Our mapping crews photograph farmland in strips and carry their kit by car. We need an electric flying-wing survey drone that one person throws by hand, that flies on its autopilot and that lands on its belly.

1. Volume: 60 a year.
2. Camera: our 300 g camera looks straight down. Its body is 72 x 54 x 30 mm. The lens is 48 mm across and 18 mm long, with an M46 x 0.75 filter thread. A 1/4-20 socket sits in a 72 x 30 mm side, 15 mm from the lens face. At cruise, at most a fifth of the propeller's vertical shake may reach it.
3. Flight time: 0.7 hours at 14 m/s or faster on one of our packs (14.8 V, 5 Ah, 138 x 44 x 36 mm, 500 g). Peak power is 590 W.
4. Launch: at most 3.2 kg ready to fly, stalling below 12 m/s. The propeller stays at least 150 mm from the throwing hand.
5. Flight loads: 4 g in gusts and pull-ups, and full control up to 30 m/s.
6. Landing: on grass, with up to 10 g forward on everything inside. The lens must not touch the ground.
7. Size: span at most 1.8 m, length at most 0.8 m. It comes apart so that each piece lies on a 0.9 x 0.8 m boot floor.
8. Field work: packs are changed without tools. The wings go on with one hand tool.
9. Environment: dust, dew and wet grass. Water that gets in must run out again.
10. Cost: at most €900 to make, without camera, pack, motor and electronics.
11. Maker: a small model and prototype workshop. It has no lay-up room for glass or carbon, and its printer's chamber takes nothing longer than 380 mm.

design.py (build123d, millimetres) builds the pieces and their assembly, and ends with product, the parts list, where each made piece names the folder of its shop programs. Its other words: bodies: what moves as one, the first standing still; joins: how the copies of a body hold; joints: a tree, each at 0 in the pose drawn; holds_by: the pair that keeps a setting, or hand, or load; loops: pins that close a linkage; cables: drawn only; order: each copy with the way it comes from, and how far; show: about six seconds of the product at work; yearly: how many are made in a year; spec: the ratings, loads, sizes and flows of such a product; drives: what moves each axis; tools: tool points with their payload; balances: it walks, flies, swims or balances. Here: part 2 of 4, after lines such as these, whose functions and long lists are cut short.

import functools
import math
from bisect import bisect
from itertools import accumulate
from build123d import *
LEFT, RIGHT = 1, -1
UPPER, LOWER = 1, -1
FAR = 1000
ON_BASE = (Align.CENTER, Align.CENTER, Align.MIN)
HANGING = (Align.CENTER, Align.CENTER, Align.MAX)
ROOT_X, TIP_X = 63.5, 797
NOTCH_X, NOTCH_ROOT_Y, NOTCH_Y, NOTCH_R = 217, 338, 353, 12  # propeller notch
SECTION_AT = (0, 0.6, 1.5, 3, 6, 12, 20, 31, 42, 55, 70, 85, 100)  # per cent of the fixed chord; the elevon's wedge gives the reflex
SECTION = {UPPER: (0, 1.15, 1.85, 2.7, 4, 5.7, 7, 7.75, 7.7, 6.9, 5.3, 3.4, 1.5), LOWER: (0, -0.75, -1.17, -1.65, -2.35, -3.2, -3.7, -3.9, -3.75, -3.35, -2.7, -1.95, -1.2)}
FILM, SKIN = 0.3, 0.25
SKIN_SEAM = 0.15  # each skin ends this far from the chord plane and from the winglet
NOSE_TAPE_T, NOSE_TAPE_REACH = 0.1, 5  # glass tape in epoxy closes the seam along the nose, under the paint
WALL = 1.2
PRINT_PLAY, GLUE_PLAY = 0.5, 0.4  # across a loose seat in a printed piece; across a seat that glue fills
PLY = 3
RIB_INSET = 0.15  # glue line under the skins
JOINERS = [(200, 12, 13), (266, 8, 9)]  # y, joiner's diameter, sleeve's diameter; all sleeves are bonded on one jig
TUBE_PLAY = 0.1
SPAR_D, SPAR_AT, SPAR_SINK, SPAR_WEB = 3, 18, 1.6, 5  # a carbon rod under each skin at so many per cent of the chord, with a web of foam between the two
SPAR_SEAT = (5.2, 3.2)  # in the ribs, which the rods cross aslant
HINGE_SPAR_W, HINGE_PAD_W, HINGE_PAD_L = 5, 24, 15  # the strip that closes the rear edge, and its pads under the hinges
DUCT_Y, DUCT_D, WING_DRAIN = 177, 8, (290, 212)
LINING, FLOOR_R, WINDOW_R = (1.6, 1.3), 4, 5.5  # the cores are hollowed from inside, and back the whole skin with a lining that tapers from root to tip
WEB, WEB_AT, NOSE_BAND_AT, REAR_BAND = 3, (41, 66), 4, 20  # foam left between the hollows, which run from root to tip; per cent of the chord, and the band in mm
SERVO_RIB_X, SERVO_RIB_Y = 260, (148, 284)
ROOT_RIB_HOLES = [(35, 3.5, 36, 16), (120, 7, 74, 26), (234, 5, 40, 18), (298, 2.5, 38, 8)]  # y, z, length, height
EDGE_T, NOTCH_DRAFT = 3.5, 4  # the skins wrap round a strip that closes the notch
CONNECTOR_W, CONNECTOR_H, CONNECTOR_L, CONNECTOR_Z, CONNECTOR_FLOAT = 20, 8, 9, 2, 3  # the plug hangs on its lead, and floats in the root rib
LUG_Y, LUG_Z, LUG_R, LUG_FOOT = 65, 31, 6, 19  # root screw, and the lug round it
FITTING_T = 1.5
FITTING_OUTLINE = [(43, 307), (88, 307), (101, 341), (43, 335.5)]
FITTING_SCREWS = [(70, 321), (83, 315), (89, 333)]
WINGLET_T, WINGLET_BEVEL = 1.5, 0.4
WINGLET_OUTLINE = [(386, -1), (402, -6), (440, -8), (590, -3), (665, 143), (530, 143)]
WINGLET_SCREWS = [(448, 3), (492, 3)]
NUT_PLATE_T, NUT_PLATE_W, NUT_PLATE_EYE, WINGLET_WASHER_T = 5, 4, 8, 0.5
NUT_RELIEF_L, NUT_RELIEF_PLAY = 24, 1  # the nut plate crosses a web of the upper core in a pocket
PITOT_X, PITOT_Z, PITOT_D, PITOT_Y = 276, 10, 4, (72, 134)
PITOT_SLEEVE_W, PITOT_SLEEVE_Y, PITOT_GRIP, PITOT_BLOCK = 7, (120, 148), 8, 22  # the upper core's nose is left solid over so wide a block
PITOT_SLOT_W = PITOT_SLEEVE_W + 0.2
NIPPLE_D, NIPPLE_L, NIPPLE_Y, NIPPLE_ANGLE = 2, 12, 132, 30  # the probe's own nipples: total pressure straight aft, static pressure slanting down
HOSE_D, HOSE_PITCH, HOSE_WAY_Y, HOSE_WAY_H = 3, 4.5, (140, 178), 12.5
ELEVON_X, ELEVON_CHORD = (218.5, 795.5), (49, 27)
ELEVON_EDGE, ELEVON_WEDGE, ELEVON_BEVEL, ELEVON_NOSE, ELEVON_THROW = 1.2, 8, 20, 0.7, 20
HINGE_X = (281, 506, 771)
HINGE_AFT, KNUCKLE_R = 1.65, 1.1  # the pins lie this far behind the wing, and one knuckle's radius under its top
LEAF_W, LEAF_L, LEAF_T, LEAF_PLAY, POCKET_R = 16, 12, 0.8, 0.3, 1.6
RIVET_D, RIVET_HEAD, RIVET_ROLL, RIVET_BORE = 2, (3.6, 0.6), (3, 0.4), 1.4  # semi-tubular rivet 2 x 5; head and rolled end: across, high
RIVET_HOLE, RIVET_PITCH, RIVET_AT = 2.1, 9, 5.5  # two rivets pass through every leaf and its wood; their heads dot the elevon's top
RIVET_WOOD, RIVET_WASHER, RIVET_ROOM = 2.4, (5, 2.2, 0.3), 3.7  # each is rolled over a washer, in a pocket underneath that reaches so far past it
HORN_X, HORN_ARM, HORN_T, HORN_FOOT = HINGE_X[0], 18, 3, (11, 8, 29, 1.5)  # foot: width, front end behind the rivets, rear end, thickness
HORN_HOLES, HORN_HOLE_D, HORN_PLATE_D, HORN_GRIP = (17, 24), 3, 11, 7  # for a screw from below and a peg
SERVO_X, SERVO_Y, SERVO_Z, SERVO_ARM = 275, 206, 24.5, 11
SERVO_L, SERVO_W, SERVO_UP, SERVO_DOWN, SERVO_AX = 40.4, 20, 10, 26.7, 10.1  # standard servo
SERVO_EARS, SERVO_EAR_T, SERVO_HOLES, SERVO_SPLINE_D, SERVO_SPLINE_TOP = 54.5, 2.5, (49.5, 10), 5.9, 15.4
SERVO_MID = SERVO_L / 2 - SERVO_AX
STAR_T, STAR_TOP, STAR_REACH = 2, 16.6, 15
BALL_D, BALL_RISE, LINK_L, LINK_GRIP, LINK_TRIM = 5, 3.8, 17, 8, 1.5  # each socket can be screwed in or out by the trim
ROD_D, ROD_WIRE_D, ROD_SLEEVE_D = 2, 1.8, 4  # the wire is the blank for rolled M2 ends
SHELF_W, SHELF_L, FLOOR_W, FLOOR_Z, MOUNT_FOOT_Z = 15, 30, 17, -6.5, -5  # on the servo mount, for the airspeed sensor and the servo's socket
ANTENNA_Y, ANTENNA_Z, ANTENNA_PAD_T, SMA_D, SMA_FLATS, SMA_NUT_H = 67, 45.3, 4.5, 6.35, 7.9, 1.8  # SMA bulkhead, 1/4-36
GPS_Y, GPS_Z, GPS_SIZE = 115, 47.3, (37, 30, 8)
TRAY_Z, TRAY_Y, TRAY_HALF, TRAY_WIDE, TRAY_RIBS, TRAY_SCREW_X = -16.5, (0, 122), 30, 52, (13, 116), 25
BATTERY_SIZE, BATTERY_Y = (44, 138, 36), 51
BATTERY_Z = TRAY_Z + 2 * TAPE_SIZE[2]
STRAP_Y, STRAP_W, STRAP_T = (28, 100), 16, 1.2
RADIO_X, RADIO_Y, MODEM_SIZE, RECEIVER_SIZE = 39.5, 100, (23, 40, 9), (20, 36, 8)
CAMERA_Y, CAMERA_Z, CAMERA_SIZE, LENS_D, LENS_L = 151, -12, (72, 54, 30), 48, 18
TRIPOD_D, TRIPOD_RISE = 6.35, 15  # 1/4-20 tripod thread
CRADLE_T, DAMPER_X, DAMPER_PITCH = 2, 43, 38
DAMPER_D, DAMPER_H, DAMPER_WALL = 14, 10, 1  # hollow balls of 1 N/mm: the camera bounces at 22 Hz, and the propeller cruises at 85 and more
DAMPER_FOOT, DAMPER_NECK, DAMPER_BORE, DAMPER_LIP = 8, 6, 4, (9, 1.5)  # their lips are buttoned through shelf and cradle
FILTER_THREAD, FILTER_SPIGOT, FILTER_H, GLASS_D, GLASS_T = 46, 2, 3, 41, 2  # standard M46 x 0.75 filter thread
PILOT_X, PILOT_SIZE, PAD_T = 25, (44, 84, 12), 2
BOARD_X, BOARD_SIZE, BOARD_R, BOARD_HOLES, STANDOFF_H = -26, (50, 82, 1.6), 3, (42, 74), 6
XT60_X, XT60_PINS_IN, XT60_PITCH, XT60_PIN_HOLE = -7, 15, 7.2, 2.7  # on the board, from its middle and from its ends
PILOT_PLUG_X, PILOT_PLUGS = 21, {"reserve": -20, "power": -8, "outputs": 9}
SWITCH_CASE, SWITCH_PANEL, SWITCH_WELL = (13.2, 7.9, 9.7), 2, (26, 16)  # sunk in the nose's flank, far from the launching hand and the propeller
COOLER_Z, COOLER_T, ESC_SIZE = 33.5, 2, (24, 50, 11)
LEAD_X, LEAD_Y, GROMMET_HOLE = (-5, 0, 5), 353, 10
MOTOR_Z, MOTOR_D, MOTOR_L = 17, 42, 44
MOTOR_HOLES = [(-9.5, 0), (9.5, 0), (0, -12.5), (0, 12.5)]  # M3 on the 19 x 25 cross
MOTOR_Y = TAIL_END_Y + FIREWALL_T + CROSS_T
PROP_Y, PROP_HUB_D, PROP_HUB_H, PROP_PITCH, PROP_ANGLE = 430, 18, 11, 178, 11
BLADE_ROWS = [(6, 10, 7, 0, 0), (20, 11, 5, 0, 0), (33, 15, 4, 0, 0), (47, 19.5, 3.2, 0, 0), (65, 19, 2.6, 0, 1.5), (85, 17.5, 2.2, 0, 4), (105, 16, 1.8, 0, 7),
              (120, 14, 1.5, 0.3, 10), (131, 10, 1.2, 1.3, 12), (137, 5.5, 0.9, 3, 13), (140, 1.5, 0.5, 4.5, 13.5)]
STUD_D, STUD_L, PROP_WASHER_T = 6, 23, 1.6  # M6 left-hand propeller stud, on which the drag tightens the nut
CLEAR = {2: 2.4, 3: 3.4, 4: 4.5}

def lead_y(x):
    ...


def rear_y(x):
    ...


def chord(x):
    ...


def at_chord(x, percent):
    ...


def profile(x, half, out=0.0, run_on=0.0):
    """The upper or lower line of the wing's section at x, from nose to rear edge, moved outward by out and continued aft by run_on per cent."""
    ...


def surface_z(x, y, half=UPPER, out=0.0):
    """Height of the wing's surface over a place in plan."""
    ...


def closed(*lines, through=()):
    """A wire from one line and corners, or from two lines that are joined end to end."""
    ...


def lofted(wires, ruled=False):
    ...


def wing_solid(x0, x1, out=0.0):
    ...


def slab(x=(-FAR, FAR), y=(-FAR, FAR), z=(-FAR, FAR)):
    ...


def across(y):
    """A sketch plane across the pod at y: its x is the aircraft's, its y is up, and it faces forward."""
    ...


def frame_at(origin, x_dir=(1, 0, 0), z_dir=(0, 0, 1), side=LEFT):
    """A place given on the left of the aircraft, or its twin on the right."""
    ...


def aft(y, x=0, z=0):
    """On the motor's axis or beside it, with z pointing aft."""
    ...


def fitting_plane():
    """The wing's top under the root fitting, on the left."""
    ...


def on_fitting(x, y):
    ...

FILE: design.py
def notch_y(x):
    return NOTCH_ROOT_Y + (NOTCH_Y - NOTCH_ROOT_Y) * (x - ROOT_X) / (NOTCH_X - ROOT_X)


def notch(grown=0.0):
    """What the propeller notch takes from the left wing in plan."""
    with BuildSketch() as plan:
        Polygon((0, notch_y(0) - grown), (NOTCH_X + grown, notch_y(NOTCH_X + grown) - grown), (NOTCH_X + grown, 500), (0, 500), align=None)
        fillet(plan.vertices().group_by(Axis.X)[-1].sort_by(Axis.Y)[0], NOTCH_R + grown)
    return plan.sketch


def notch_room(half, grown=0.0):
    """The notch over or under the chord plane, with draft."""
    return lofted([notch(grown + z * math.tan(math.radians(NOTCH_DRAFT))).wire().moved(Pos(0, 0, half * z)) for z in (-30, 16)], True)


def hinge_point(x):
    return Vector(x, rear_y(x) + HINGE_AFT, chord(x) * SECTION[UPPER][-1] / 100 + SKIN - KNUCKLE_R)


HINGE_WAY = (hinge_point(TIP_X) - hinge_point(ROOT_X)).normalized()
HINGE_UP = HINGE_WAY.cross(Vector(-HINGE_WAY.Y, HINGE_WAY.X, 0)).normalized()
HINGE_SWEEP = math.degrees(math.atan2(HINGE_WAY.Y, HINGE_WAY.X))


def hinge_place(x, side):
    """On the hinge line: x runs along it, y aft, z up."""
    return frame_at(hinge_point(x), HINGE_WAY, HINGE_UP, side)


def spar_point(x, half):
    """On the axis of the upper or lower rod."""
    _, y = at_chord(x, SPAR_AT)
    return Vector(x, y, surface_z(x, y, half) - half * SPAR_SINK)


SPAR_L = 815
SLEEVE_END = SERVO_RIB_X + PLY
CORE_X = (ROOT_X + PLY, TIP_X - PLY)
MOUNT_W, MOUNT_L, MOUNT_H, MOUNT_WALL = 2 * (SERVO_X - SLEEVE_END), SERVO_EARS + 2.5, 8, 1.5
SKIN_HOLE = 3.2
# Half-round grooves in the cores' flat faces: from, to, diameter
GROOVES = [(Vector(ROOT_X, DUCT_Y), Vector(SLEEVE_END + 4, DUCT_Y), DUCT_D), *[(Vector(ROOT_X - 2, y), Vector(SLEEVE_END + 4, y), sleeve + TUBE_PLAY) for y, _, sleeve in JOINERS]]


def spar_place(half, side):
    """The middle of a rod, with z along it."""
    root, tip = spar_point(ROOT_X, half), spar_point(TIP_X, half)
    return toward((root + tip) / 2, tip, side)


def rear_plane(half):
    """The flat run of the wing's top or underside before the rear edge, less a glue line. Its x lies along that edge from the notch edge, and its z points up."""
    root, tip = (Vector(x, rear_y(x), chord(x) * SECTION[half][-1] / 100 - half * TUBE_PLAY) for x in (NOTCH_X + EDGE_T, TIP_X))
    slope = (SECTION[half][-1] - SECTION[half][-2]) / (SECTION_AT[-1] - SECTION_AT[-2])
    return Plane(root, tip - root, (tip - root).cross(Vector(0, 1, slope)))


HINGE_SPAR = rear_plane(LOWER)
LEAF_TILT = math.degrees(math.atan2(-HINGE_SPAR.z_dir.dot(HINGE_UP.cross(HINGE_WAY)), HINGE_SPAR.z_dir.dot(HINGE_UP)))  # the fixed leaves lie parallel to the hinge spar's underside
LEAF_SEATS = [HINGE_SPAR.to_local_coords(hinge_point(x)) - Vector(0, 0, LEAF_T / 2 + 0.06) for x in HINGE_X]  # under each hinge's pin, on the floor of its pocket
RIVETS = [(k * RIVET_PITCH / 2, RIVET_AT) for k in (-1, 1)]
RIVET_GRIP = LEAF_T + RIVET_WOOD + RIVET_WASHER[2]
WASHER_POCKET = (LEAF_W + 2 * LEAF_PLAY, 2 * (RIVET_AT + RIVET_ROOM), POCKET_R)
SPAR_WASHER_SEATS = [HINGE_SPAR.to_local_coords(hinge_point(x)) - Vector(0, 0, LEAF_T / 2 + RIVET_WOOD) for x in HINGE_X]


def hinge_spar_plan(beyond=0.0):
    """Along x, ahead of y = 0, with a pad at each hinge; the last pad runs on to the tip rib. beyond carries ends and rear edge further."""
    skew, rise = math.tan(math.radians(HINGE_SWEEP)), HINGE_PAD_L - HINGE_SPAR_W
    inner, outer = 0.1 - beyond, (CORE_X[1] - NOTCH_X - EDGE_T) / HINGE_WAY.X - 0.1 + beyond
    pads = [(seat.X + k * (HINGE_PAD_W / 2 + flank), flank - HINGE_PAD_L) for seat in LEAF_SEATS for k, flank in ((-1, rise), (-1, 0), (1, 0), (1, rise))][:-2]
    ends = [(u + v * skew, v) for u, v in ((outer, -HINGE_PAD_L), (outer, beyond), (inner, beyond), (inner, -HINGE_SPAR_W))]
    with BuildSketch() as plan:
        Polygon(*pads, *ends, align=None)
        fillet([v for v in plan.vertices() if min(math.dist((v.X, v.Y), corner) for corner in pads) < 1e-3], WINDOW_R)
    return plan.sketch


@functools.cache
def make_left_hinge_spar():
    """Closes the wing's rear edge between the skins, and carries the hinges. Its underside lies on z = 0.."""
    with BuildPart() as spar:
        extrude(hinge_spar_plan(), 12, dir=(0, 0, 1))
        split(bisect_by=Plane(HINGE_SPAR.location.inverse() * rear_plane(UPPER).location), keep=Keep.BOTTOM)
        with BuildSketch(*[Plane(tuple(seat)) for seat in LEAF_SEATS]):  # pockets for the fixed leaves; epoxy fills them up to the skin
            RectangleRounded(LEAF_W + 2 * LEAF_PLAY, 2 * (LEAF_L + LEAF_PLAY), POCKET_R)
        extrude(amount=10, mode=Mode.SUBTRACT)
        with BuildSketch(*[Plane(tuple(seat)) for seat in SPAR_WASHER_SEATS]):  # pockets for the rivets' washers
            RectangleRounded(*WASHER_POCKET)
        extrude(amount=-10, mode=Mode.SUBTRACT)
        with Locations(*[seat + Vector(u, -v) for seat in LEAF_SEATS for u, v in RIVETS]):
            Hole(RIVET_HOLE / 2, 10)
    return spar.part


def make_right_hinge_spar():
    return mirrored(make_left_hinge_spar())


def core_hollows(pitot=False):
    """Corners of a core's hollows, from the nose aft; they are open toward the root rib and the tip rib."""
    walls = [(NOSE_BAND_AT, 0), (SPAR_AT, SPAR_WEB), *[(percent, WEB) for percent in WEB_AT]]
    face = lambda percent, shift: lambda x: at_chord(x, percent)[1] + shift
    fronts, backs = [face(percent, wide / 2) for percent, wide in walls], [*[face(percent, -wide / 2) for percent, wide in walls[1:]], lambda x: rear_y(x) - REAR_BAND]
    for k, (front, back) in enumerate(zip(fronts, backs)):
        ends = [ROOT_X - 8, *[PITOT_X - PITOT_BLOCK / 2, PITOT_X + PITOT_BLOCK / 2] * (pitot and k == 0), TIP_X + 8]
        for x0, x1 in zip(ends[::2], ends[1::2]):
            yield (x0, front(x0)), (x1, front(x1)), (x1, back(x1)), (x0, back(x0))


def hollow_plan(corners):
    with BuildSketch() as plan:
        Polygon(*corners, align=None)
        fillet(plan.vertices(), WINDOW_R)
    return plan.sketch


def lining(x):
    return LINING[0] + (LINING[1] - LINING[0]) * (x - ROOT_X) / (TIP_X - ROOT_X)


@functools.cache
def under_lining(half):
    """All that lies inside the lining of one skin, on through the chord plane."""
    def section(x):
        line = profile(x, half).moved(Pos(0, 0, -half * lining(x)))
        return closed(line, through=[(x, (line @ k).Y, -half * 20) for k in (1, 0)])
    return lofted([section(ROOT_X - 20), section(TIP_X + 20)], True)


@functools.cache
def core_hollow(half, corners):
    with BuildPart() as hollow:
        extrude(Pos(0, 0, -half * 10) * hollow_plan(corners), 50, dir=(0, 0, half))
        add(under_lining(half), mode=Mode.INTERSECT)
        fillet(hollow.faces().filter_by(GeomType.BSPLINE).edges(), FLOOR_R)
    return hollow.part


@functools.cache
def core_cuts(half):
    """What is cut from a left core's outline for the notch edge, its posts and the hinge spar, whose faces lean a little."""
    with BuildSketch() as cuts:
        add(notch(EDGE_T))
        with Locations((FITTING_SCREWS[-1][0] + 7, FITTING_SCREWS[1][1] - 7)):
            RectangleRounded(60, 60, WINDOW_R, align=(Align.MAX, Align.MIN))
        add(Pos(HINGE_SPAR.origin.X, HINGE_SPAR.origin.Y) * Rot(0, 0, HINGE_SWEEP) * Pos(0, -0.55 if half == UPPER else -0.25) * hinge_spar_plan(10))
    return cuts.sketch


def core_slot(y, width=PITOT_SLOT_W, x=PITOT_X):
    with BuildSketch() as slot:
        with Locations((x, sum(y) / 2)):
            SlotOverall(y[1] - y[0], width, rotation=90)
    return slot.sketch


RIB_SLOT = ((SERVO_RIB_Y[0] - 2, SERVO_RIB_Y[1] + 2), PLY + 0.2, SERVO_RIB_X + PLY / 2)
PITOT_SLOT_Y = (PITOT_SLEEVE_Y[0] - 3, PITOT_SLEEVE_Y[1] + 3)
MOUNT_OPENING = (MOUNT_W + GLUE_PLAY, MOUNT_L + GLUE_PLAY, POCKET_R)
NUT_RELIEF = (2 * (NUT_PLATE_T + NUT_RELIEF_PLAY), NUT_RELIEF_L, POCKET_R)
NUT_RELIEF_AT, NUT_RELIEF_H = at_chord(CORE_X[1], WEB_AT[0]), WINGLET_SCREWS[0][1] + NUT_PLATE_W / 2 + NUT_RELIEF_PLAY


def half_wing(half):
    """The ruled solid between the chord plane and the wing's top or underside."""
    root, tip = (profile(x, half) for x in CORE_X)
    root_foot, tip_foot = (Vector(x, rear_y(x), 0) for x in CORE_X)
    flats = [Wire.make_polygon([root @ 0, tip @ 0, tip_foot, root_foot]), Wire.make_polygon([root @ 1, tip @ 1, tip_foot, root_foot]), closed(root, through=[root_foot]), closed(tip, through=[tip_foot])]
    return Solid(Shell([Face.make_surface_from_curves(root, tip), *map(Face, flats)])).fix()


@functools.cache
def wing_core(half, pitot=False):
    """One half of the left core, of rigid closed-cell foam, 150 kg/m3."""
    with BuildPart() as core:
        add(half_wing(half))
        extrude(Pos(0, 0, -40) * core_cuts(half), 80, dir=(0, 0, 1), mode=Mode.SUBTRACT)
        add([core_hollow(half, corners) for corners in core_hollows(pitot)], mode=Mode.SUBTRACT)
        for start, end, d in GROOVES:
            with BuildSketch(Plane(start, (0, 0, -half), end - start)):
                Circle(d / 2)
            extrude(amount=(end - start).length, mode=Mode.SUBTRACT)
        with BuildSketch(Plane(spar_place(half, LEFT))):  # groove for the rod
            with Locations((0, half * SPAR_D)):
                SlotCenterToCenter(2 * SPAR_D, SPAR_D + TUBE_PLAY, rotation=90)
        extrude(amount=SPAR_L / 2 + 5, both=True, mode=Mode.SUBTRACT)
        with BuildSketch():
            add(core_slot(*RIB_SLOT))
            if half == LOWER:
                with Locations(WING_DRAIN):
                    Circle(SKIN_HOLE / 2)
            if pitot:
                add(core_slot(PITOT_SLOT_Y))
        extrude(amount=40, both=True, mode=Mode.SUBTRACT)
        with BuildSketch(Plane.XY.offset(MOUNT_FOOT_Z - PRINT_PLAY)), Locations((SERVO_X, SERVO_Y + SERVO_MID)):  # room for the servo and its mount
            RectangleRounded(*MOUNT_OPENING)
        extrude(amount=40, mode=Mode.SUBTRACT)
        if half == UPPER:  # pocket for the nut plate, open toward the tip rib
            with BuildSketch(), Locations(NUT_RELIEF_AT):
                RectangleRounded(*NUT_RELIEF)
            extrude(amount=NUT_RELIEF_H, mode=Mode.SUBTRACT)
        if pitot:  # way for the hoses through the spar's web
            extrude(core_slot(HOSE_WAY_Y), HOSE_WAY_H, dir=(0, 0, 1), mode=Mode.SUBTRACT)
    return core.part


def skin_openings(pitot=False):
    """Ways through an upper skin for the root lug, the servo mount and the pitot sleeve."""
    with BuildSketch() as openings:
        with Locations((ROOT_X, LUG_Y)):
            RectangleRounded(2 * PLY + 0.8, 2 * LUG_FOOT + 2, POCKET_R)
        with Locations((SERVO_X, SERVO_Y + SERVO_MID)):
            RectangleRounded(*MOUNT_OPENING)
        if pitot:
            with Locations((PITOT_X, sum(PITOT_SLEEVE_Y) / 2)):
                RectangleRounded(PITOT_SLEEVE_W + GLUE_PLAY, PITOT_SLEEVE_Y[1] - PITOT_SLEEVE_Y[0] + GLUE_PLAY, POCKET_R)
    return openings.sketch


@functools.cache
def wing_skin(half, pitot=False):
    """One skin of the left wing."""
    with BuildPart() as skin:
        add(lofted([closed(profile(x, half), profile(x, half, SKIN)) for x in (ROOT_X, TIP_X - SKIN_SEAM)], True))
        add(notch_room(half, SKIN) & wing_solid(ROOT_X, NOTCH_X + 10, SKIN / 2))
        add(notch_room(half), mode=Mode.SUBTRACT)
        add(slab(z=(half * SKIN_SEAM, -half * FAR)), mode=Mode.SUBTRACT)
        if half == UPPER:
            with BuildSketch():
                add(skin_openings(pitot))
                with Locations(*FITTING_SCREWS):
                    Circle(SKIN_HOLE / 2)
            extrude(amount=40, mode=Mode.SUBTRACT)
        else:
            with Locations(WING_DRAIN):  # drains the servo's bay
                Hole(SKIN_HOLE / 2, 20)
    return skin.part


@functools.cache
def make_left_nose_tape():
    """Laid round the nose, on both skins."""
    ends = (ROOT_X, TIP_X - SKIN_SEAM)
    with BuildPart() as tape:
        for half in (UPPER, LOWER):
            add(lofted([closed(profile(x, half, SKIN), profile(x, half, SKIN + NOSE_TAPE_T)) for x in ends], True))
        root, tip = (Vector(x, lead_y(x) + NOSE_TAPE_REACH) for x in ends)
        split(bisect_by=Plane(root, z_dir=(tip - root).cross(Vector(0, 0, 1))), keep=Keep.TOP)
    return tape.part


def make_right_nose_tape():
    return mirrored(make_left_nose_tape())


def mirrored(left):
    with BuildPart() as right:
        mirror(left, about=Plane.YZ)
    return right.part


def make_left_upper_core():
    return wing_core(UPPER, True)


def make_left_lower_core():
    return wing_core(LOWER)


def make_right_upper_core():
    return mirrored(wing_core(UPPER))


def make_right_lower_core():
    return mirrored(wing_core(LOWER))


def make_left_upper_skin():
    return wing_skin(UPPER, True)


def make_left_lower_skin():
    return wing_skin(LOWER)


def make_right_upper_skin():
    return mirrored(wing_skin(UPPER))


def make_right_lower_skin():
    return mirrored(wing_skin(LOWER))


def rib_face(x):
    """The room between the skins over a rib's thickness from x, drawn in the plane XY."""
    outer = x + PLY
    outline = closed(profile(outer, UPPER, -RIB_INSET), profile(outer, LOWER, -RIB_INSET))
    return Face(Plane.YZ.offset(outer).to_local_coords(outline))


def spar_seats(x, notched=(UPPER, LOWER)):
    """Where the two rods bear in the rib at x, bedded in the glue of cores and skins."""
    for half in (UPPER, LOWER):
        _, y, z = spar_point(x + PLY / 2, half)
        with Locations((y, z)):
            SlotOverall(*SPAR_SEAT, mode=Mode.SUBTRACT)
        if half in notched:
            with Locations((y, z + half * SPAR_D / 2)):
                Rectangle(SPAR_SEAT[0], SPAR_D, mode=Mode.SUBTRACT)


def make_root_rib():
    """With the lug for the root screw; its x is the aircraft's y."""
    with BuildPart() as rib:
        with BuildSketch():
            add(rib_face(ROOT_X))
            split(bisect_by=Plane.YZ.offset(NOTCH_ROOT_Y - 1), keep=Keep.BOTTOM)
            with BuildSketch() as lug:
                Polygon((LUG_Y - LUG_FOOT, 15), (LUG_Y + LUG_FOOT, 15), (LUG_Y + LUG_FOOT, LUG_Z - 3), (LUG_Y, LUG_Z + LUG_R + 1.5), (LUG_Y - LUG_FOOT, LUG_Z - 5), align=None)
                fillet(lug.vertices().sort_by(Axis.Y)[-1], 2 * LUG_R)
            with Locations((LUG_Y, LUG_Z)):
                Circle(CLEAR[4] / 2, mode=Mode.SUBTRACT)
            spar_seats(ROOT_X, [LOWER])
            for y, _, sleeve in JOINERS:
                with Locations((y, 0)):
                    Circle((sleeve + GLUE_PLAY) / 2, mode=Mode.SUBTRACT)
            with Locations((DUCT_Y, CONNECTOR_Z)):
                RectangleRounded(CONNECTOR_W + CONNECTOR_FLOAT, CONNECTOR_H + CONNECTOR_FLOAT, 1, mode=Mode.SUBTRACT)
            for y, z, long, high in ROOT_RIB_HOLES:
                with Locations((y, z)):
                    SlotOverall(long, high, mode=Mode.SUBTRACT)
        extrude(amount=PLY)
    return rib.part


def make_servo_rib():
    """Ties the sleeves' ends to the spar's rods and to both skins."""
    with BuildPart() as rib:
        with BuildSketch():
            add(rib_face(SERVO_RIB_X))
            with Locations((sum(SERVO_RIB_Y) / 2, 0)):
                Rectangle(SERVO_RIB_Y[1] - SERVO_RIB_Y[0], 80, mode=Mode.INTERSECT)
            spar_seats(SERVO_RIB_X)
            for y, _, sleeve in JOINERS:
                with Locations((y, 0)):
                    Circle((sleeve + GLUE_PLAY) / 2, mode=Mode.SUBTRACT)
            with Locations((DUCT_Y, 0)):
                Circle(DUCT_D / 2, mode=Mode.SUBTRACT)
        extrude(amount=PLY)
    return rib.part


def make_tip_rib():
    x = TIP_X - PLY
    with BuildPart() as rib:
        with BuildSketch():
            add(rib_face(x))
            split(bisect_by=Plane.YZ.offset(rear_y(x)), keep=Keep.BOTTOM)
            spar_seats(x)
            with Locations(*WINGLET_SCREWS):
                Circle(CLEAR[3] / 2, mode=Mode.SUBTRACT)
        extrude(amount=PLY)
    return rib.part


def make_nut_plate():
    """Two M3 threads for the winglet, behind the tip rib."""
    (front, z), (rear, _) = WINGLET_SCREWS
    with BuildPart() as plate:
        with BuildSketch() as outline:
            with Locations(((front + rear) / 2, z)):
                Rectangle(rear - front, NUT_PLATE_W)
            with Locations(*WINGLET_SCREWS):
                Circle(NUT_PLATE_EYE / 2)
            fillet([v for v in outline.vertices() if abs(abs(v.Y - z) - NUT_PLATE_W / 2) < 1e-3], 2)
            with Locations(*WINGLET_SCREWS):
                Circle(1.5, mode=Mode.SUBTRACT)
        extrude(amount=NUT_PLATE_T)
    return plate.part


def winglet_outline():
    with BuildSketch() as outline:
        Polygon(*WINGLET_OUTLINE, align=None)
        fillet(outline.vertices(), 2)
    return outline.sketch


def make_winglet():
    with BuildPart() as winglet:
        extrude(winglet_outline(), WINGLET_T)
        chamfer(winglet.edges().group_by(Axis.Z)[0] + winglet.edges().group_by(Axis.Z)[-1], WINGLET_BEVEL)
        with Locations(*WINGLET_SCREWS):
            Hole(CLEAR[3] / 2)
    return winglet.part


def fitting_screw(x, y, side):
    plane = fitting_plane()
    return frame_at(on_fitting(x, y) + plane.z_dir * FITTING_T, plane.x_dir, plane.z_dir, side)


@functools.cache
def make_left_notch_edge():
    """Closes the wing at the propeller notch and takes the root fitting's screws."""
    with BuildPart() as edge:
        with BuildSketch():
            add(notch(EDGE_T))
            for (x0, y0), (x1, y1) in zip(FITTING_SCREWS, [*FITTING_SCREWS[1:], (FITTING_SCREWS[-1][0], notch_y(FITTING_SCREWS[-1][0]))]):
                SlotCenterPoint(((x0 + x1) / 2, (y0 + y1) / 2), (x1, y1), 1.5)
            with Locations(*FITTING_SCREWS):
                Circle(3.2)
            with Locations((CORE_X[0], FITTING_SCREWS[0][1])):  # foot on the root rib
                Rectangle(1.5, NOTCH_ROOT_Y - FITTING_SCREWS[0][1], align=Align.MIN)
            add(notch(SKIN + 0.1), mode=Mode.SUBTRACT)
        extrude(amount=30, both=True)
        add(wing_solid(CORE_X[0], NOTCH_X + 10, -0.1), mode=Mode.INTERSECT)
        for half in (UPPER, LOWER):
            add(notch_room(half, SKIN + 0.1), mode=Mode.SUBTRACT)
        with Locations(*[fitting_screw(x, y, LEFT) for x, y in FITTING_SCREWS]):
            Cylinder(0.85, 8.5, align=HANGING, mode=Mode.SUBTRACT)
    return edge.part


def make_right_notch_edge():
    return mirrored(make_left_notch_edge())


def make_root_fitting():
    flat = lambda x, y: tuple(fitting_plane().to_local_coords(on_fitting(x, y)))[:2]
    with BuildPart() as fitting:
        with BuildSketch() as outline:
            Polygon(*[flat(*p) for p in FITTING_OUTLINE], align=None)
            fillet(outline.vertices(), 1)
            with Locations(*[flat(*p) for p in FITTING_SCREWS]):
                Circle(1.25, mode=Mode.SUBTRACT)
        extrude(amount=FITTING_T)
    return fitting.part


SERVO_SCREWS = [(SERVO_X + i * SERVO_HOLES[1] / 2, SERVO_Y + SERVO_MID + k * SERVO_HOLES[0] / 2) for i in (-1, 1) for k in (-1, 1)]


@functools.cache
def make_left_servo_mount():
    """A collar for the servo's ears, on a plate that is glued to the servo rib and caps both sleeves. Shelf and floor are reached through the collar.."""
    (cap_y, _, cap_d), middle = JOINERS[1], SERVO_Y + SERVO_MID
    front, rear, foot = middle - MOUNT_L / 2 + 2, middle + MOUNT_L / 2 - 2, MOUNT_FOOT_Z
    with BuildPart() as mount:
        with BuildSketch(Plane.XY.offset(SERVO_Z)):
            with Locations((SERVO_X, middle)):
                RectangleRounded(MOUNT_W, MOUNT_L, 1.6)
        extrude(amount=-MOUNT_H)
        with BuildSketch(Plane.YZ.offset(SLEEVE_END)):
            Polygon((front, foot), (rear, foot), (cap_y + cap_d / 2, -cap_d / 2), (cap_y + cap_d / 2, cap_d / 2), (rear, SERVO_Z - MOUNT_H), (front, SERVO_Z - MOUNT_H), align=None)
        extrude(amount=MOUNT_WALL)
        with Locations((SERVO_X + (MOUNT_W + SHELF_W) / 2, middle, SERVO_Z - MOUNT_H)):  # shelf
            Box(SHELF_W, SHELF_L, WALL, align=ON_BASE)
        with BuildSketch(across(middle)):  # floor, clear of the lower core and its drain
            with Locations((SLEEVE_END + MOUNT_WALL / 2, FLOOR_Z - WALL)):
                Rectangle(FLOOR_W, WALL, align=Align.MIN)
                Rectangle(MOUNT_WALL, 4, align=Align.MIN)
        extrude(amount=SHELF_L / 3, both=True)
        with Locations((SERVO_X, middle, SERVO_Z)):
            Box(SERVO_W + PRINT_PLAY, SERVO_L + PRINT_PLAY, 2 * SERVO_DOWN + 4, mode=Mode.SUBTRACT)
            with Locations((0, -SERVO_L / 2, 0)):  # notch for the lead
                Box(5, 4, 2 * MOUNT_H, mode=Mode.SUBTRACT)
        with Locations(*[(x, y, SERVO_Z) for x, y in SERVO_SCREWS]):
            Hole(1.15, MOUNT_H)
    return mount.part


def make_right_servo_mount():
    return mirrored(make_left_servo_mount())

def make_pitot_sleeve():
    """Holds the probe, and closes its opening flush with the skin. No air passes it: the hoses sit on the probe's nipples."""
    (front, rear), bore = PITOT_SLEEVE_Y, PITOT_D + GLUE_PLAY
    with BuildPart() as sleeve:
        with BuildSketch():
            with Locations((PITOT_X, (front + rear) / 2)):
                RectangleRounded(PITOT_SLEEVE_W, rear - front, 1.4)
        extrude(amount=30)
        add(wing_solid(PITOT_X - PITOT_SLEEVE_W, PITOT_X + PITOT_SLEEVE_W, SKIN), mode=Mode.INTERSECT)
        with Locations(aft(front, PITOT_X, PITOT_Z - MOTOR_Z)):
            Cylinder(PITOT_D / 2 + WALL, PITOT_Y[1] + 4 - front, align=ON_BASE)
            Cylinder(bore / 2, rear - front, align=ON_BASE, mode=Mode.SUBTRACT)
        add(slab((PITOT_X - bore / 2, PITOT_X + bore / 2), (front + PITOT_GRIP, rear), (0, PITOT_Z)), mode=Mode.SUBTRACT)
    return sleeve.part


def along_hinge(x):
    """Distance along the hinge line from the elevon's inner end."""
    return (x - ELEVON_X[0]) / HINGE_WAY.X


def elevon_corners():
    """In the hinge's frame; both ends run fore and aft."""
    skew = math.tan(math.radians(HINGE_SWEEP))
    (x0, x1), (c0, c1) = ELEVON_X, ELEVON_CHORD
    return [(along_hinge(x) + v * skew, v) for x, v in ((x0, -ELEVON_NOSE), (x1, -ELEVON_NOSE), (x1, c1), (x0, c0))]


def elevon_planes():
    """The underside and the bevel under the hinge; each faces out of the wood."""
    _, _, outer, inner = (Vector(*p, KNUCKLE_R - ELEVON_EDGE) for p in elevon_corners())
    along, wedge, bevel = (outer - inner).normalized(), math.radians(ELEVON_WEDGE), math.radians(ELEVON_BEVEL)
    under = Plane(inner, along, Vector(-along.Y, along.X, 0) * math.sin(wedge) - Vector(0, 0, math.cos(wedge)))
    return under, Plane((0, -ELEVON_NOSE, 0), (1, 0, 0), (0, -math.cos(bevel), -math.sin(bevel)))


KNUCKLE_ROOM = (LEAF_W + 4, 2 * KNUCKLE_R + 1.2)


@functools.cache
def make_left_elevon():
    with BuildPart() as elevon:
        with BuildSketch(Plane.XY.offset(KNUCKLE_R)):
            Polygon(*elevon_corners(), align=None)
        extrude(amount=-10)
        for plane in elevon_planes():
            split(bisect_by=plane, keep=Keep.BOTTOM)
        with BuildSketch(Plane.XY.offset(KNUCKLE_R)):  # pockets for the hinges' leaves
            with Locations(*[(along_hinge(x), 0) for x in HINGE_X]):
                RectangleRounded(LEAF_W + 2 * LEAF_PLAY, 2 * (LEAF_L + LEAF_PLAY), POCKET_R)
        extrude(amount=-LEAF_T, mode=Mode.SUBTRACT)
        with BuildSketch(Plane.XY.offset(KNUCKLE_R - LEAF_T - RIVET_WOOD)):  # pockets for the rivets' washers
            with Locations(*[(along_hinge(x), 0) for x in HINGE_X]):
                RectangleRounded(*WASHER_POCKET)
        extrude(amount=-10, mode=Mode.SUBTRACT)
        with BuildSketch():  # notches for the knuckles
            with Locations(*[(along_hinge(x), 0) for x in HINGE_X]):
                RectangleRounded(*KNUCKLE_ROOM, POCKET_R)
        extrude(amount=10, both=True, mode=Mode.SUBTRACT)
        with Locations(*[(along_hinge(HORN_X), v, KNUCKLE_R) for v in HORN_HOLES]):
            Hole(HORN_HOLE_D / 2, 10)
        with Locations(*[(along_hinge(x) + u, v, KNUCKLE_R) for x in HINGE_X for u, v in RIVETS]):
            Hole(RIVET_HOLE / 2, 10)
    return elevon.part


def make_right_elevon():
    return mirrored(make_left_elevon())


def make_elevon_horn():
    """In the hinge's frame."""
    (wide, front, rear, foot), (screw, peg) = HORN_FOOT, HORN_HOLES
    with BuildPart() as horn:
        with BuildSketch(Plane.XY.offset(KNUCKLE_R)):
            with Locations((0, front)):
                RectangleRounded(wide, rear - front, 2, align=ON_BASE[1:])
                Rectangle(HORN_T, front - 2, align=HANGING[1:])  # toe, between the rivets' heads
        extrude(amount=foot)
        with BuildSketch(Plane.YZ) as blade:
            Polygon((3, KNUCKLE_R + foot), (rear - 2, KNUCKLE_R + foot), (1, HORN_ARM + 8), (-3.5, HORN_ARM + 6), (-3.5, HORN_ARM - 4), align=None)
            fillet(blade.vertices().sort_by(Axis.Y)[-3:], 1.5)
            with Locations((0, HORN_ARM)):
                Circle(1.1, mode=Mode.SUBTRACT)
        extrude(amount=HORN_T / 2, both=True)
        with Locations((0, screw, KNUCKLE_R)):  # boss for the screw
            Cylinder(2.7, 8, align=ON_BASE)
            Cylinder(0.85, 7, align=ON_BASE, mode=Mode.SUBTRACT)
        with Locations((0, peg, KNUCKLE_R)):  # peg
            Cylinder((HORN_HOLE_D - PRINT_PLAY) / 2, 3.5, align=HANGING)
        chamfer(horn.edges().group_by(Axis.Z)[0], 0.4)
    return horn.part


def make_horn_plate():
    """A wedge that spreads the horn screw's pull over the elevon's underside, in the hinge's frame."""
    under, _ = elevon_planes()
    seat = Axis((along_hinge(HORN_X), HORN_HOLES[0], 0), (0, 0, 1)).intersect(under)
    with BuildPart() as plate:
        with Locations((0, HORN_HOLES[0], KNUCKLE_R - HORN_GRIP)):
            Cylinder(HORN_PLATE_D / 2, 4, align=ON_BASE)
            Cylinder(1.35, 4, align=ON_BASE, mode=Mode.SUBTRACT)
        split(bisect_by=Plane((0, seat.Y, seat.Z), z_dir=(0, under.z_dir.Y, under.z_dir.Z)).offset(0.08), keep=Keep.TOP)  # less the glue line
    return plate.part


ARM_BALL = Vector(SERVO_X + SERVO_ARM, SERVO_Y, SERVO_Z + STAR_TOP + BALL_RISE)
HORN_BALL = hinge_point(HORN_X) + HINGE_UP * HORN_ARM + HINGE_WAY * (HORN_T / 2 + BALL_RISE)
ROD_WAY = (HORN_BALL - ARM_BALL).normalized()
ROD_SPAN = (HORN_BALL - ARM_BALL).length
ROD_L, ROD_THREAD, ROD_SLEEVE_L = round(ROD_SPAN - 2 * (LINK_L - LINK_GRIP)), 12, round(ROD_SPAN - 2 * (LINK_L + LINK_TRIM))


def make_pushrod():
    """M2 at both ends."""
    with BuildPart() as rod:
        Cylinder(ROD_WIRE_D / 2, ROD_L, align=ON_BASE)
        with Locations((0, 0, 0), (0, 0, ROD_L - ROD_THREAD)):
            Cylinder(ROD_D / 2, ROD_THREAD, align=ON_BASE)
    return rod.part


# Bought parts, to their outer sizes

def make_socket_screw(d, length):
    head, key = {3: (5.5, 2.5), 4: (7, 3)}[d]
    with BuildPart() as screw:
        Cylinder(head / 2, d, align=ON_BASE)
        chamfer(screw.edges().group_by(Axis.Z)[-1], d / 10)
        Cylinder(d / 2, length, align=HANGING)
        with BuildSketch(Plane.XY.offset(d)):
            RegularPolygon(key / 2, 6, major_radius=False)
        extrude(amount=-0.55 * d, mode=Mode.SUBTRACT)
    return screw.part


def make_pan_screw(d, length):
    head, high = {2: (4, 1.6), 2.2: (4.2, 1.8), 2.9: (5.5, 2.4), 3: (5.6, 2.4), 4: (8, 3.1), TRIPOD_D: (12, 3)}[d]
    with BuildPart() as screw:
        Cylinder(head / 2, high, align=ON_BASE)
        fillet(screw.edges().group_by(Axis.Z)[-1], high / 2)
        Cylinder(d / 2, length, align=HANGING)
        with Locations((0, 0, high)):
            Box(0.55 * head, 0.13 * head, high, mode=Mode.SUBTRACT)
            Box(0.13 * head, 0.55 * head, high, mode=Mode.SUBTRACT)
    return screw.part


M4_NUT_H, M4_WASHER = 3.2, (9, 4.3, 0.8)


def make_nut(d, locking=False):
    flats, high, with_ring = {2: (4, 1.6, 2.2), 3: (5.5, 2.4, 4), 4: (7, M4_NUT_H, 5), 6: (8, 2, None), SMA_D: (SMA_FLATS, SMA_NUT_H, None)}[d]
    with BuildPart() as nut:
        with BuildSketch():
            RegularPolygon(flats / 2, 6, major_radius=False)
        extrude(amount=high)
        if locking:
            Cylinder(0.47 * flats, with_ring, align=ON_BASE)
        Hole(d / 2)
    return nut.part


STANDOFF_FLATS, STANDOFF_STUD, STANDOFF_DEPTH, STANDOFF_UNDERCUT = 5.5, 6, 4.5, 0.75


def make_standoff():
    with BuildPart() as standoff:
        Cylinder(0.59 * STANDOFF_FLATS, STANDOFF_H, align=ON_BASE)
        chamfer(standoff.edges().filter_by(GeomType.CIRCLE), 0.08 * STANDOFF_FLATS)
        with BuildSketch():
            RegularPolygon(STANDOFF_FLATS / 2, 6, major_radius=False, rotation=30)
        extrude(amount=STANDOFF_H, mode=Mode.INTERSECT)
        with Locations((0, 0, STANDOFF_H)):
            Hole(1.5, STANDOFF_DEPTH)
        Cylinder(1.175, STANDOFF_UNDERCUT, align=HANGING)
        with Locations((0, 0, -STANDOFF_UNDERCUT)):
            Cylinder(1.5, STANDOFF_STUD - STANDOFF_UNDERCUT, align=HANGING)
        chamfer(standoff.edges().group_by(Axis.Z)[0], 0.3)
    return standoff.part


def make_grommet():
    """About the middle of its groove."""
    with BuildPart() as grommet:
        with Locations((0, 0, -1.75), (0, 0, 1.75)):
            Cylinder(GROMMET_HOLE / 2 + 2, 2)
        fillet(grommet.edges(), 0.8)
        Cylinder(GROMMET_HOLE / 2, 1.5)
        Hole(3.5)
    return grommet.part


def make_tube(outside, bore, length, align=ON_BASE):
    """Washers, seals, inserts, sleeves and joiners."""
    with BuildPart() as tube:
        Cylinder(outside / 2, length, align=align)
        Cylinder(bore / 2, length, align=align, mode=Mode.SUBTRACT)
    return tube.part


def make_joiner(d):
    with BuildPart() as joiner:
        add(make_tube(d, d - 2, 2 * SLEEVE_END - 1, Align.CENTER))
        chamfer(joiner.edges().filter_by(GeomType.CIRCLE).group_by(SortBy.RADIUS)[-1], 0.4)
    return joiner.part


def make_disc(d, high):
    with BuildPart() as disc:
        Cylinder(d / 2, high, align=ON_BASE)
    return disc.part


def make_block(size, radius=2):
    with BuildPart() as block:
        with BuildSketch():
            RectangleRounded(*size[:2], radius)
        extrude(amount=size[2])
    return block.part


def make_unit(size, sockets):
    """A cased module on z = 0, with its sockets (x, y, z, sizes)."""
    with BuildPart() as unit:
        add(make_block(size))
        chamfer(unit.edges().group_by(Axis.Z)[-1], 0.8)
        for *place, mouth in sockets:
            with Locations(tuple(place)):
                Box(*mouth, mode=Mode.SUBTRACT)
    return unit.part


END_SOCKET, TOP_SOCKET = (6, 4, 3.5), (4, 10, 4)
PILOT_PORTS = dict(zip(("receiver", "satellite", "camera", "modem", "airspeed"), range(-16, 17, 8)))


def make_autopilot():
    _, long, high = PILOT_SIZE
    return make_unit(PILOT_SIZE, [*[(x, -long / 2, high / 2, END_SOCKET) for x in PILOT_PORTS.values()], *[(-10, y, high, TOP_SOCKET) for y in PILOT_PLUGS.values()]])


MODEM_SUPPLY_X, CAMERA_SUPPLY_X, CAMERA_PORT_Y = 7, 24, -12


def make_radio(size, *more):
    return make_unit(size, [(0, 10, size[2], TOP_SOCKET), (0, -10, size[2], (4, 4, 4)), *more])


def make_modem():
    return make_radio(MODEM_SIZE, (MODEM_SUPPLY_X, 0, MODEM_SIZE[2], (4, 6, 4)))


BULLET_Z = 5


def make_motor_controller():
    with BuildPart() as controller:
        add(make_block(ESC_SIZE))
        with Locations(*[(x, ESC_SIZE[1] / 2, BULLET_Z) for x in LEAD_X]):  # bullet sockets
            Cylinder(1.75, 14, rotation=(90, 0, 0), mode=Mode.SUBTRACT)
    return controller.part


def make_satellite_module():
    with BuildPart() as module:
        add(make_block(GPS_SIZE, 4))
        fillet(module.edges().group_by(Axis.Z)[-1], 3)
    return module.part


def make_battery():
    wide, long, high = BATTERY_SIZE
    with BuildPart() as pack:
        Box(wide, long, high, align=ON_BASE)
        fillet(pack.edges().filter_by(Axis.Y), 4)
    return pack.part


def make_battery_strap():
    wide, _, high = BATTERY_SIZE
    with BuildPart() as strap:
        for grown, mode in ((STRAP_T, Mode.ADD), (0, Mode.SUBTRACT)):
            with BuildSketch(Plane.XZ) as loop:
                with Locations((0, -PLY - grown)):
                    Rectangle(wide + 2 * grown, high + BATTERY_Z - TRAY_Z + PLY + 2 * grown, align=ON_BASE[1:])
                fillet(loop.vertices().group_by(Axis.Y)[-1], 4 + grown)
            extrude(amount=STRAP_W / 2, both=True, mode=mode)
    return strap.part


def make_camera():
    with BuildPart() as camera:
        add(make_block(CAMERA_SIZE, 5))
        chamfer(camera.edges().group_by(Axis.Z)[-1], 2)
        Cylinder(LENS_D / 2, LENS_L, align=HANGING)
        with Locations((0, 0, -LENS_L)):
            Cylinder(FILTER_THREAD / 2, FILTER_SPIGOT + 0.5, align=ON_BASE, mode=Mode.SUBTRACT)
            Cone(LENS_D / 2 - 4, 11, 6, align=ON_BASE, mode=Mode.SUBTRACT)
        with Locations(Location(across(CAMERA_SIZE[1] / 2)) * Pos(0, TRIPOD_RISE)):
            Cylinder(TRIPOD_D / 2, 6.5, align=ON_BASE, mode=Mode.SUBTRACT)
        with Locations(*[(x, CAMERA_PORT_Y, CAMERA_SIZE[2]) for x in (0, CAMERA_SUPPLY_X)]):  # sockets for trigger and supply
            Box(8, 4, 4, mode=Mode.SUBTRACT)
    return camera.part


def make_filter_ring():
    """The rim of a protective filter, which is changed from below; its shoulder is z = 0."""
    with BuildPart() as ring:
        Cylinder(LENS_D / 2, FILTER_H, align=HANGING)
        chamfer(ring.edges().group_by(Axis.Z)[0], 0.4)
        Cylinder(FILTER_THREAD / 2, FILTER_SPIGOT, align=ON_BASE)
        Hole(GLASS_D / 2 - 0.5)
        with Locations((0, 0, -GLASS_T)):  # the glass comes bonded to this ledge
            Cylinder((GLASS_D + GLUE_PLAY) / 2, GLASS_T + FILTER_SPIGOT, align=ON_BASE, mode=Mode.SUBTRACT)
    return ring.part


def make_damper():
    """A gimbal's damping ball; its lower shoulder is z = 0."""
    (lip, lip_t), bore, middle = DAMPER_LIP, DAMPER_BORE / 2, DAMPER_H / 2
    with BuildPart() as damper:
        with BuildSketch(Plane.XZ):
            with BuildLine():
                ThreePointArc((DAMPER_FOOT / 2, 0), (DAMPER_D / 2, middle), (DAMPER_FOOT / 2, DAMPER_H))
                ThreePointArc((bore, 0), (DAMPER_D / 2 - DAMPER_WALL, middle), (bore, DAMPER_H))
                end = [(DAMPER_FOOT / 2, 0), (DAMPER_NECK / 2, 0), (DAMPER_NECK / 2, CRADLE_T), (lip / 2, CRADLE_T), (DAMPER_NECK / 2, CRADLE_T + lip_t), (bore, CRADLE_T + lip_t), (bore, 0)]
                for way in (-1, 1):
                    Polyline(*[(r, middle + way * (middle + z)) for r, z in end])
            make_face()
        revolve(axis=Axis.Z)
    return damper.part


SWITCH_BUSH, SWITCH_PIVOT, SWITCH_LEVER, SWITCH_THROW, SWITCH_TAGS, SWITCH_TAG_L = 9, 6.9, 11.1, 25, (-4.7, 0, 4.7), 4.2


def make_toggle_switch():
    """The case seats behind the panel at z = 0; the lever swings along x."""
    with BuildPart() as switch:
        Box(*SWITCH_CASE, align=HANGING)
        Cylinder(3, SWITCH_BUSH, align=ON_BASE)
        with Locations((0, 0, SWITCH_BUSH)):
            Hole(2.2, 4.5)
        with Locations(*[(x, 0, -SWITCH_CASE[2]) for x in SWITCH_TAGS]):
            Box(0.8, 2, SWITCH_TAG_L, align=HANGING)
    return switch.part


def make_switch_lever():
    """Stands at off."""
    with BuildPart() as lever:
        with Locations(Location((0, 0, SWITCH_PIVOT), (0, -SWITCH_THROW / 2, 0))):
            Sphere(2.16)
            Cone(1, 1.5, SWITCH_LEVER, align=ON_BASE)
            with Locations((0, 0, SWITCH_LEVER)):
                Sphere(1.5)
    return lever.part


LEAD_SOCKET, PILOT_SOCKET, SERVO_SOCKET, PLUG_PROUD, PLUG_PINCH = (7.9, 4.5, 6), (10.8, 4.3, 4.2), (9.4, 4, 14), 1.8, 0.04


def make_lead_socket(size):
    with BuildPart() as socket:
        Box(*size, align=ON_BASE)
        with Locations((0, 0, 1.2)):
            Box(size[0] - 1.2, size[1] - 1.2, size[2], align=ON_BASE, mode=Mode.SUBTRACT)
    return socket.part


def make_lead_plug(size):
    with BuildPart() as plug:
        with Locations((0, 0, 1.2)):
            Box(size[0] - 1.2, size[1] - 1.2 + PLUG_PINCH, size[2] - 1.2 + PLUG_PROUD, align=ON_BASE)
        chamfer(plug.edges().group_by(Axis.Z)[0], 0.3)
    return plug.part


def make_wing_socket():
    with BuildPart() as socket:
        Box(CONNECTOR_W, CONNECTOR_H, CONNECTOR_L, align=HANGING)
        Box(CONNECTOR_W - 2.6, CONNECTOR_H - 2.6, 6, align=HANGING, mode=Mode.SUBTRACT)
    return socket.part


def make_wing_plug():
    with BuildPart() as plug:
        Box(CONNECTOR_W, CONNECTOR_H, CONNECTOR_L, align=ON_BASE)
        Box(CONNECTOR_W - 2.6, CONNECTOR_H - 2.6 + PLUG_PINCH, 5.5, align=HANGING)
        chamfer(plug.edges().group_by(Axis.Z)[0], 0.6)
    return plug.part


XT60_W, XT60_H, XT60_MOUTH, XT60_GRIP = 15.5, 8.2, 16, 8


def make_xt60_socket():
    """Lies on the board between its pins; its mouth faces -y."""
    with BuildPart() as socket:
        with Locations((0, 2, 0)):
            Box(XT60_W, XT60_MOUTH + 2, XT60_H, align=(Align.CENTER, Align.MAX, Align.MIN))
        with Locations((0, -XT60_MOUTH, XT60_H / 2)):
            Box(XT60_W - 2, 15, XT60_H - 2, mode=Mode.SUBTRACT)
        with GridLocations(XT60_PITCH, 1, 2, 1):
            Cylinder(XT60_PIN_HOLE / 2 - 0.1, 3, align=HANGING)
    return socket.part


def make_xt60_plug():
    with BuildPart() as plug:
        with Locations((0, -XT60_MOUTH, XT60_H / 2)):
            Box(XT60_W - 2, 7, XT60_H - 2 + PLUG_PINCH, align=(Align.CENTER, Align.MIN, Align.CENTER))
            Box(XT60_W, XT60_GRIP, XT60_H, align=(Align.CENTER, Align.MAX, Align.CENTER))
    return plug.part


def make_antenna():
    steps = [(4, 0), (4, 17), (3.5, 18), (3.5, 25), (4.2, 25.5), (4.2, 38), (3.5, 38.5), (3.5, 94), (4, 96), (4, 108), (2.6, 113), (2.6, 133), (1.5, 137), (1.5, 174), (2.1, 175), (2.1, 183), (1.5, 184)]
    with BuildPart() as whip:
        with BuildSketch(Plane.XZ):
            Polygon((0, 8), (SMA_D / 2, 8), (SMA_D / 2, 0), *steps, (0, steps[-1][1]), align=None)
        revolve(axis=Axis.Z)
    return whip.part


SMA_THREAD = 13


def make_antenna_socket():
    with BuildPart() as socket:
        Cylinder(SMA_D / 2, SMA_THREAD, align=ON_BASE)
        with BuildSketch():
            RegularPolygon(SMA_FLATS / 2, 6, major_radius=False)
        extrude(amount=-2)
        Box(5.5, 5.5, 8, align=HANGING)
    return socket.part


def make_pitot():
    """From its tip along z, with y down. The inner tube carries the total pressure; the static pressure passes round it to the slanting nipple."""
    long, fork = PITOT_Y[1] - PITOT_Y[0], NIPPLE_Y - PITOT_Y[0]
    with BuildPart() as pitot:
        Cylinder(PITOT_D / 2, long, align=ON_BASE)
        fillet(pitot.edges().group_by(Axis.Z)[0], 1.2)
        with Locations((0, 0, fork), Location((0, 0, fork), (-NIPPLE_ANGLE, 0, 0))):
            Cylinder(NIPPLE_D / 2, NIPPLE_L, align=ON_BASE)
        with Locations((0, 0, 14)):  # static ports; the passage behind them is left out
            Cylinder(0.3, PITOT_D + 1, rotation=(0, 90, 0), mode=Mode.SUBTRACT)
            Cylinder(NIPPLE_D / 2, 2)
        with Locations(Location((0, 0, fork), (-NIPPLE_ANGLE, 0, 0)) * Pos(0, 0, NIPPLE_L)):
            Hole(0.6, NIPPLE_L / 2)
        Cylinder(0.6, fork + NIPPLE_L, align=ON_BASE, mode=Mode.SUBTRACT)
    return pitot.part


SENSOR_SIZE = (14, 22, 8)


def make_airspeed_sensor():
    """Its back lies on z = 0, its two ports point to -y."""
    with BuildPart() as sensor:
        add(make_block(SENSOR_SIZE, 1))
        with Locations((0, -SENSOR_SIZE[1] / 2, SENSOR_SIZE[2] - 3)), GridLocations(HOSE_PITCH, 1, 2, 1):
            Cylinder(1, 6, rotation=(90, 0, 0))
    return sensor.part


def make_fixed_leaf():
    with BuildPart() as leaf:
        with BuildSketch():
            with Locations((0, -KNUCKLE_R - 0.3)):
                RectangleRounded(LEAF_W, LEAF_L - KNUCKLE_R - 0.3, POCKET_R, align=HANGING[1:])
            with GridLocations(LEAF_W - 5, 1, 2, 1):
                Rectangle(5, 4, align=HANGING[1:])
            with Locations(*[(u, -v) for u, v in RIVETS]):
                Circle(RIVET_HOLE / 2, mode=Mode.SUBTRACT)
        extrude(amount=LEAF_T / 2, both=True)
        with GridLocations(LEAF_W - 5, 1, 2, 1):
            Cylinder(KNUCKLE_R, 5, rotation=(0, 90, 0))
        Cylinder(0.5, LEAF_W - 1, rotation=(0, 90, 0))
    return leaf.part


def make_moving_leaf():
    knuckle = LEAF_W - 10.2
    with BuildPart() as leaf:
        with BuildSketch(Plane.XY.offset(KNUCKLE_R - LEAF_T)):
            with Locations((0, KNUCKLE_R + 0.3)):
                RectangleRounded(LEAF_W, LEAF_L - KNUCKLE_R - 0.3, POCKET_R, align=ON_BASE[1:])
            Rectangle(knuckle, 4, align=ON_BASE[1:])
            with Locations(*RIVETS):
                Circle(RIVET_HOLE / 2, mode=Mode.SUBTRACT)
        extrude(amount=LEAF_T)
        Cylinder(KNUCKLE_R, knuckle, rotation=(0, 90, 0))
        Cylinder(0.53, knuckle, rotation=(0, 90, 0), mode=Mode.SUBTRACT)
    return leaf.part


def make_leaf_rivet():
    """As set; the head's underside is z = 0."""
    (head, high), (roll, thick) = RIVET_HEAD, RIVET_ROLL
    with BuildPart() as rivet:
        with BuildSketch(Plane.XZ):
            with BuildLine():
                Polyline((0, high), (0, -RIVET_GRIP), (RIVET_BORE / 2, -RIVET_GRIP))
                ThreePointArc((RIVET_BORE / 2, -RIVET_GRIP), ((RIVET_BORE + roll) / 4, -RIVET_GRIP - thick), (roll / 2, -RIVET_GRIP))
                Polyline((roll / 2, -RIVET_GRIP), (RIVET_D / 2, -RIVET_GRIP), (RIVET_D / 2, 0), (head / 2, 0), (head / 2, high / 4))
                TangentArc((0, high), (head / 2, high / 4), tangent=(1, 0))
            make_face()
        revolve(axis=Axis.Z)
    return rivet.part


BALL_STUD = 6


def make_link_ball():
    """About the ball's centre; the M2 stud points to -z."""
    with BuildPart() as ball:
        Sphere(BALL_D / 2)
        Cylinder(1.15, BALL_RISE, align=HANGING)
        with Locations((0, 0, -BALL_RISE)):
            Cylinder(2, 0.7, align=ON_BASE)
            Cylinder(1, BALL_STUD, align=HANGING)
    return ball.part


def make_link_socket():
    """About the ball's centre; the tapped shank points along x."""
    with BuildPart() as socket:
        Cylinder(BALL_D / 2 + 1.1, 2.4)
        Box(7, 3, 2.4, align=(Align.MIN, Align.CENTER, Align.CENTER))
        with Locations(Plane.YZ.offset(LINK_L)):
            Cylinder(ROD_SLEEVE_D / 2, LINK_L - 6, align=HANGING)
            Cylinder(ROD_D / 2, LINK_GRIP + LINK_TRIM, align=HANGING, mode=Mode.SUBTRACT)
        Sphere(BALL_D / 2 + 0.03, mode=Mode.SUBTRACT)
    return socket.part


SERVO_COLLAR, SERVO_LEAD_Z = 1.6, 4 - SERVO_DOWN


def make_servo_case():
    """The ears' underside is z = 0 and the output's axis z; the lead leaves at -y."""
    with BuildPart() as case:
        with Locations((0, SERVO_MID, -SERVO_DOWN)):
            Box(SERVO_W, SERVO_L, SERVO_UP + SERVO_DOWN, align=ON_BASE)
        fillet(case.edges().filter_by(Axis.Z), 1)
        chamfer(case.edges().group_by(Axis.Z)[-1], 0.6)
        with BuildSketch():
            with Locations((0, SERVO_MID)):
                RectangleRounded(SERVO_W - 1, SERVO_EARS, 1.6)
                with GridLocations(*SERVO_HOLES[::-1], 2, 2):
                    Circle(1.7, mode=Mode.SUBTRACT)  # bores of the brass eyelets
        extrude(amount=SERVO_EAR_T)
        with Locations((0, 0, SERVO_UP)):
            Cylinder(6.5, SERVO_COLLAR, align=ON_BASE)
            with Locations((0, 8, 0)):
                Cylinder(5, SERVO_COLLAR, align=ON_BASE)
        with Locations((0, 0, SERVO_UP + SERVO_COLLAR)):
            Hole(SERVO_SPLINE_D / 2 + 0.04, 6)
        with Locations((0, -SERVO_AX, SERVO_LEAD_Z)):
            Box(4.5, 3, 2.5, mode=Mode.SUBTRACT)
    return case.part


def make_servo_output():
    with BuildPart() as output:
        with Locations((0, 0, SERVO_SPLINE_TOP)):
            Cylinder(SERVO_SPLINE_D / 2, SERVO_SPLINE_TOP - SERVO_UP - SERVO_COLLAR + 5.9, align=HANGING)
            Hole(1.5, 6.5)
            with PolarLocations(SERVO_SPLINE_D / 2, 25):
                Box(0.6, 0.4, 3.4, align=HANGING, mode=Mode.SUBTRACT)
    return output.part


def make_servo_arm():
    """Six arms on a 25-tooth spline."""
    with BuildPart() as arm:
        with BuildSketch(Plane.XY.offset(STAR_TOP)):
            with PolarLocations(0, 6):
                Polygon((0, -3.4), (STAR_REACH - 2.2, -2.2), (STAR_REACH - 2.2, 2.2), (0, 3.4), align=None)
            with PolarLocations(STAR_REACH - 2.2, 6):
                Circle(2.2)
            with PolarLocations(SERVO_ARM, 6):
                Circle(1.05, mode=Mode.SUBTRACT)
        extrude(amount=-STAR_T)
        with Locations((0, 0, STAR_TOP)):
            Cylinder(SERVO_SPLINE_D / 2 + 1.3, 4.5, align=HANGING)
            Hole(1.6, STAR_T)
        with BuildSketch(Plane.XY.offset(SERVO_SPLINE_TOP)):
            Circle(SERVO_SPLINE_D / 2 + 0.02)
            with PolarLocations(SERVO_SPLINE_D / 2, 25):
                Rectangle(0.54, 0.36, mode=Mode.SUBTRACT)
        extrude(amount=-4, mode=Mode.SUBTRACT)
    return arm.part


MOTOR_BEARINGS, MOTOR_SEAT = (1, 32), PROP_Y - MOTOR_Y


def make_motor_base():
    with BuildPart() as base:
        Cylinder(18, 5, align=ON_BASE)
        with PolarLocations(18, 4, 45):
            Cylinder(4.5, 5, align=ON_BASE, mode=Mode.SUBTRACT)
        Cylinder(7, MOTOR_BEARINGS[1] + 5, align=ON_BASE)
        Hole(4.5)
        with Locations(*[(0, 0, z) for z in MOTOR_BEARINGS]):
            Cylinder(5.5, 5, align=ON_BASE, mode=Mode.SUBTRACT)
        with Locations(*MOTOR_HOLES):
            Cylinder(1.5, 5, align=ON_BASE, mode=Mode.SUBTRACT)
    return base.part


def make_motor_stator():
    with BuildPart() as stator:
        with Locations((0, 0, 9)):
            add(make_tube(35, 14, 27))
            with PolarLocations(15, 12):
                Box(9, 1.4, 27, align=ON_BASE, mode=Mode.SUBTRACT)
    return stator.part


def make_motor_bell():
    """With its magnets, shaft and propeller adapter."""
    r = MOTOR_D / 2
    outline = [(0, 0.5), (2.47, 0.5), (2.47, MOTOR_BEARINGS[1] + 5.1), (3.4, MOTOR_BEARINGS[1] + 5.1), (3.4, MOTOR_L - 3), (17.8, MOTOR_L - 3), (17.8, 6), (r, 6), (r, MOTOR_L - 1), (r - 1, MOTOR_L),
               (9, MOTOR_L), (9, MOTOR_L + 3), (6, MOTOR_L + 5), (6, MOTOR_SEAT - 3), (8, MOTOR_SEAT - 2), (8, MOTOR_SEAT), (STUD_D / 2, MOTOR_SEAT), (STUD_D / 2, MOTOR_SEAT + STUD_L), (0, MOTOR_SEAT + STUD_L)]
    with BuildPart() as bell:
        with BuildSketch(Plane.XZ):
            Polygon(*outline, align=None)
        revolve(axis=Axis.Z)
        with Locations((0, 0, MOTOR_L)), PolarLocations(13.3, 6):
            Hole(3.5, 4)
    return bell.part


def make_propeller():
    """About z, which points aft; the hub's seat lies on z = 0."""
    with BuildPart() as blade:
        for radius, width, thick, sweep, rake in BLADE_ROWS:
            pitch = min(math.atan(PROP_PITCH / (2 * math.pi * radius)), math.radians(42))
            way = Vector(0, math.cos(pitch), math.sin(pitch))
            with BuildSketch(Plane(Vector(radius, 0, PROP_HUB_H / 2 + rake) + way * sweep, way, (1, 0, 0))):
                Ellipse(width / 2, thick / 2)
        loft()
    with BuildPart() as propeller:
        Cylinder(PROP_HUB_D / 2, PROP_HUB_H, align=ON_BASE)
        with PolarLocations(0, 2):
            add(blade.part)
        Hole(STUD_D / 2 + 0.05, 2 * PROP_HUB_H)
    return propeller.part


# Places

def upright(x, side, thickness=PLY):
    """For a rib or winglet that stands outboard of x."""
    return Location(Plane.YZ.offset(x if side == LEFT else -x - thickness))


def toward(start, end, side):
    way = (end - start).normalized()
    return frame_at(start, Vector(0, 0, 1).cross(way), way, side)


def fitting_place(side):
    """The right fitting is the left one turned over."""
    plane = fitting_plane()
    place = frame_at(plane.origin, plane.x_dir, plane.z_dir, side)
    return place if side == LEFT else place * Pos(0, 0, FITTING_T) * Rot(0, 180, 0)


def coupling_place(side):
    return frame_at(COUPLING_AT, z_dir=(0, 1, 0), side=side)


def fixed_leaf_place(x, side):
    return hinge_place(x, side) * Rot(LEAF_TILT, 0, 0)
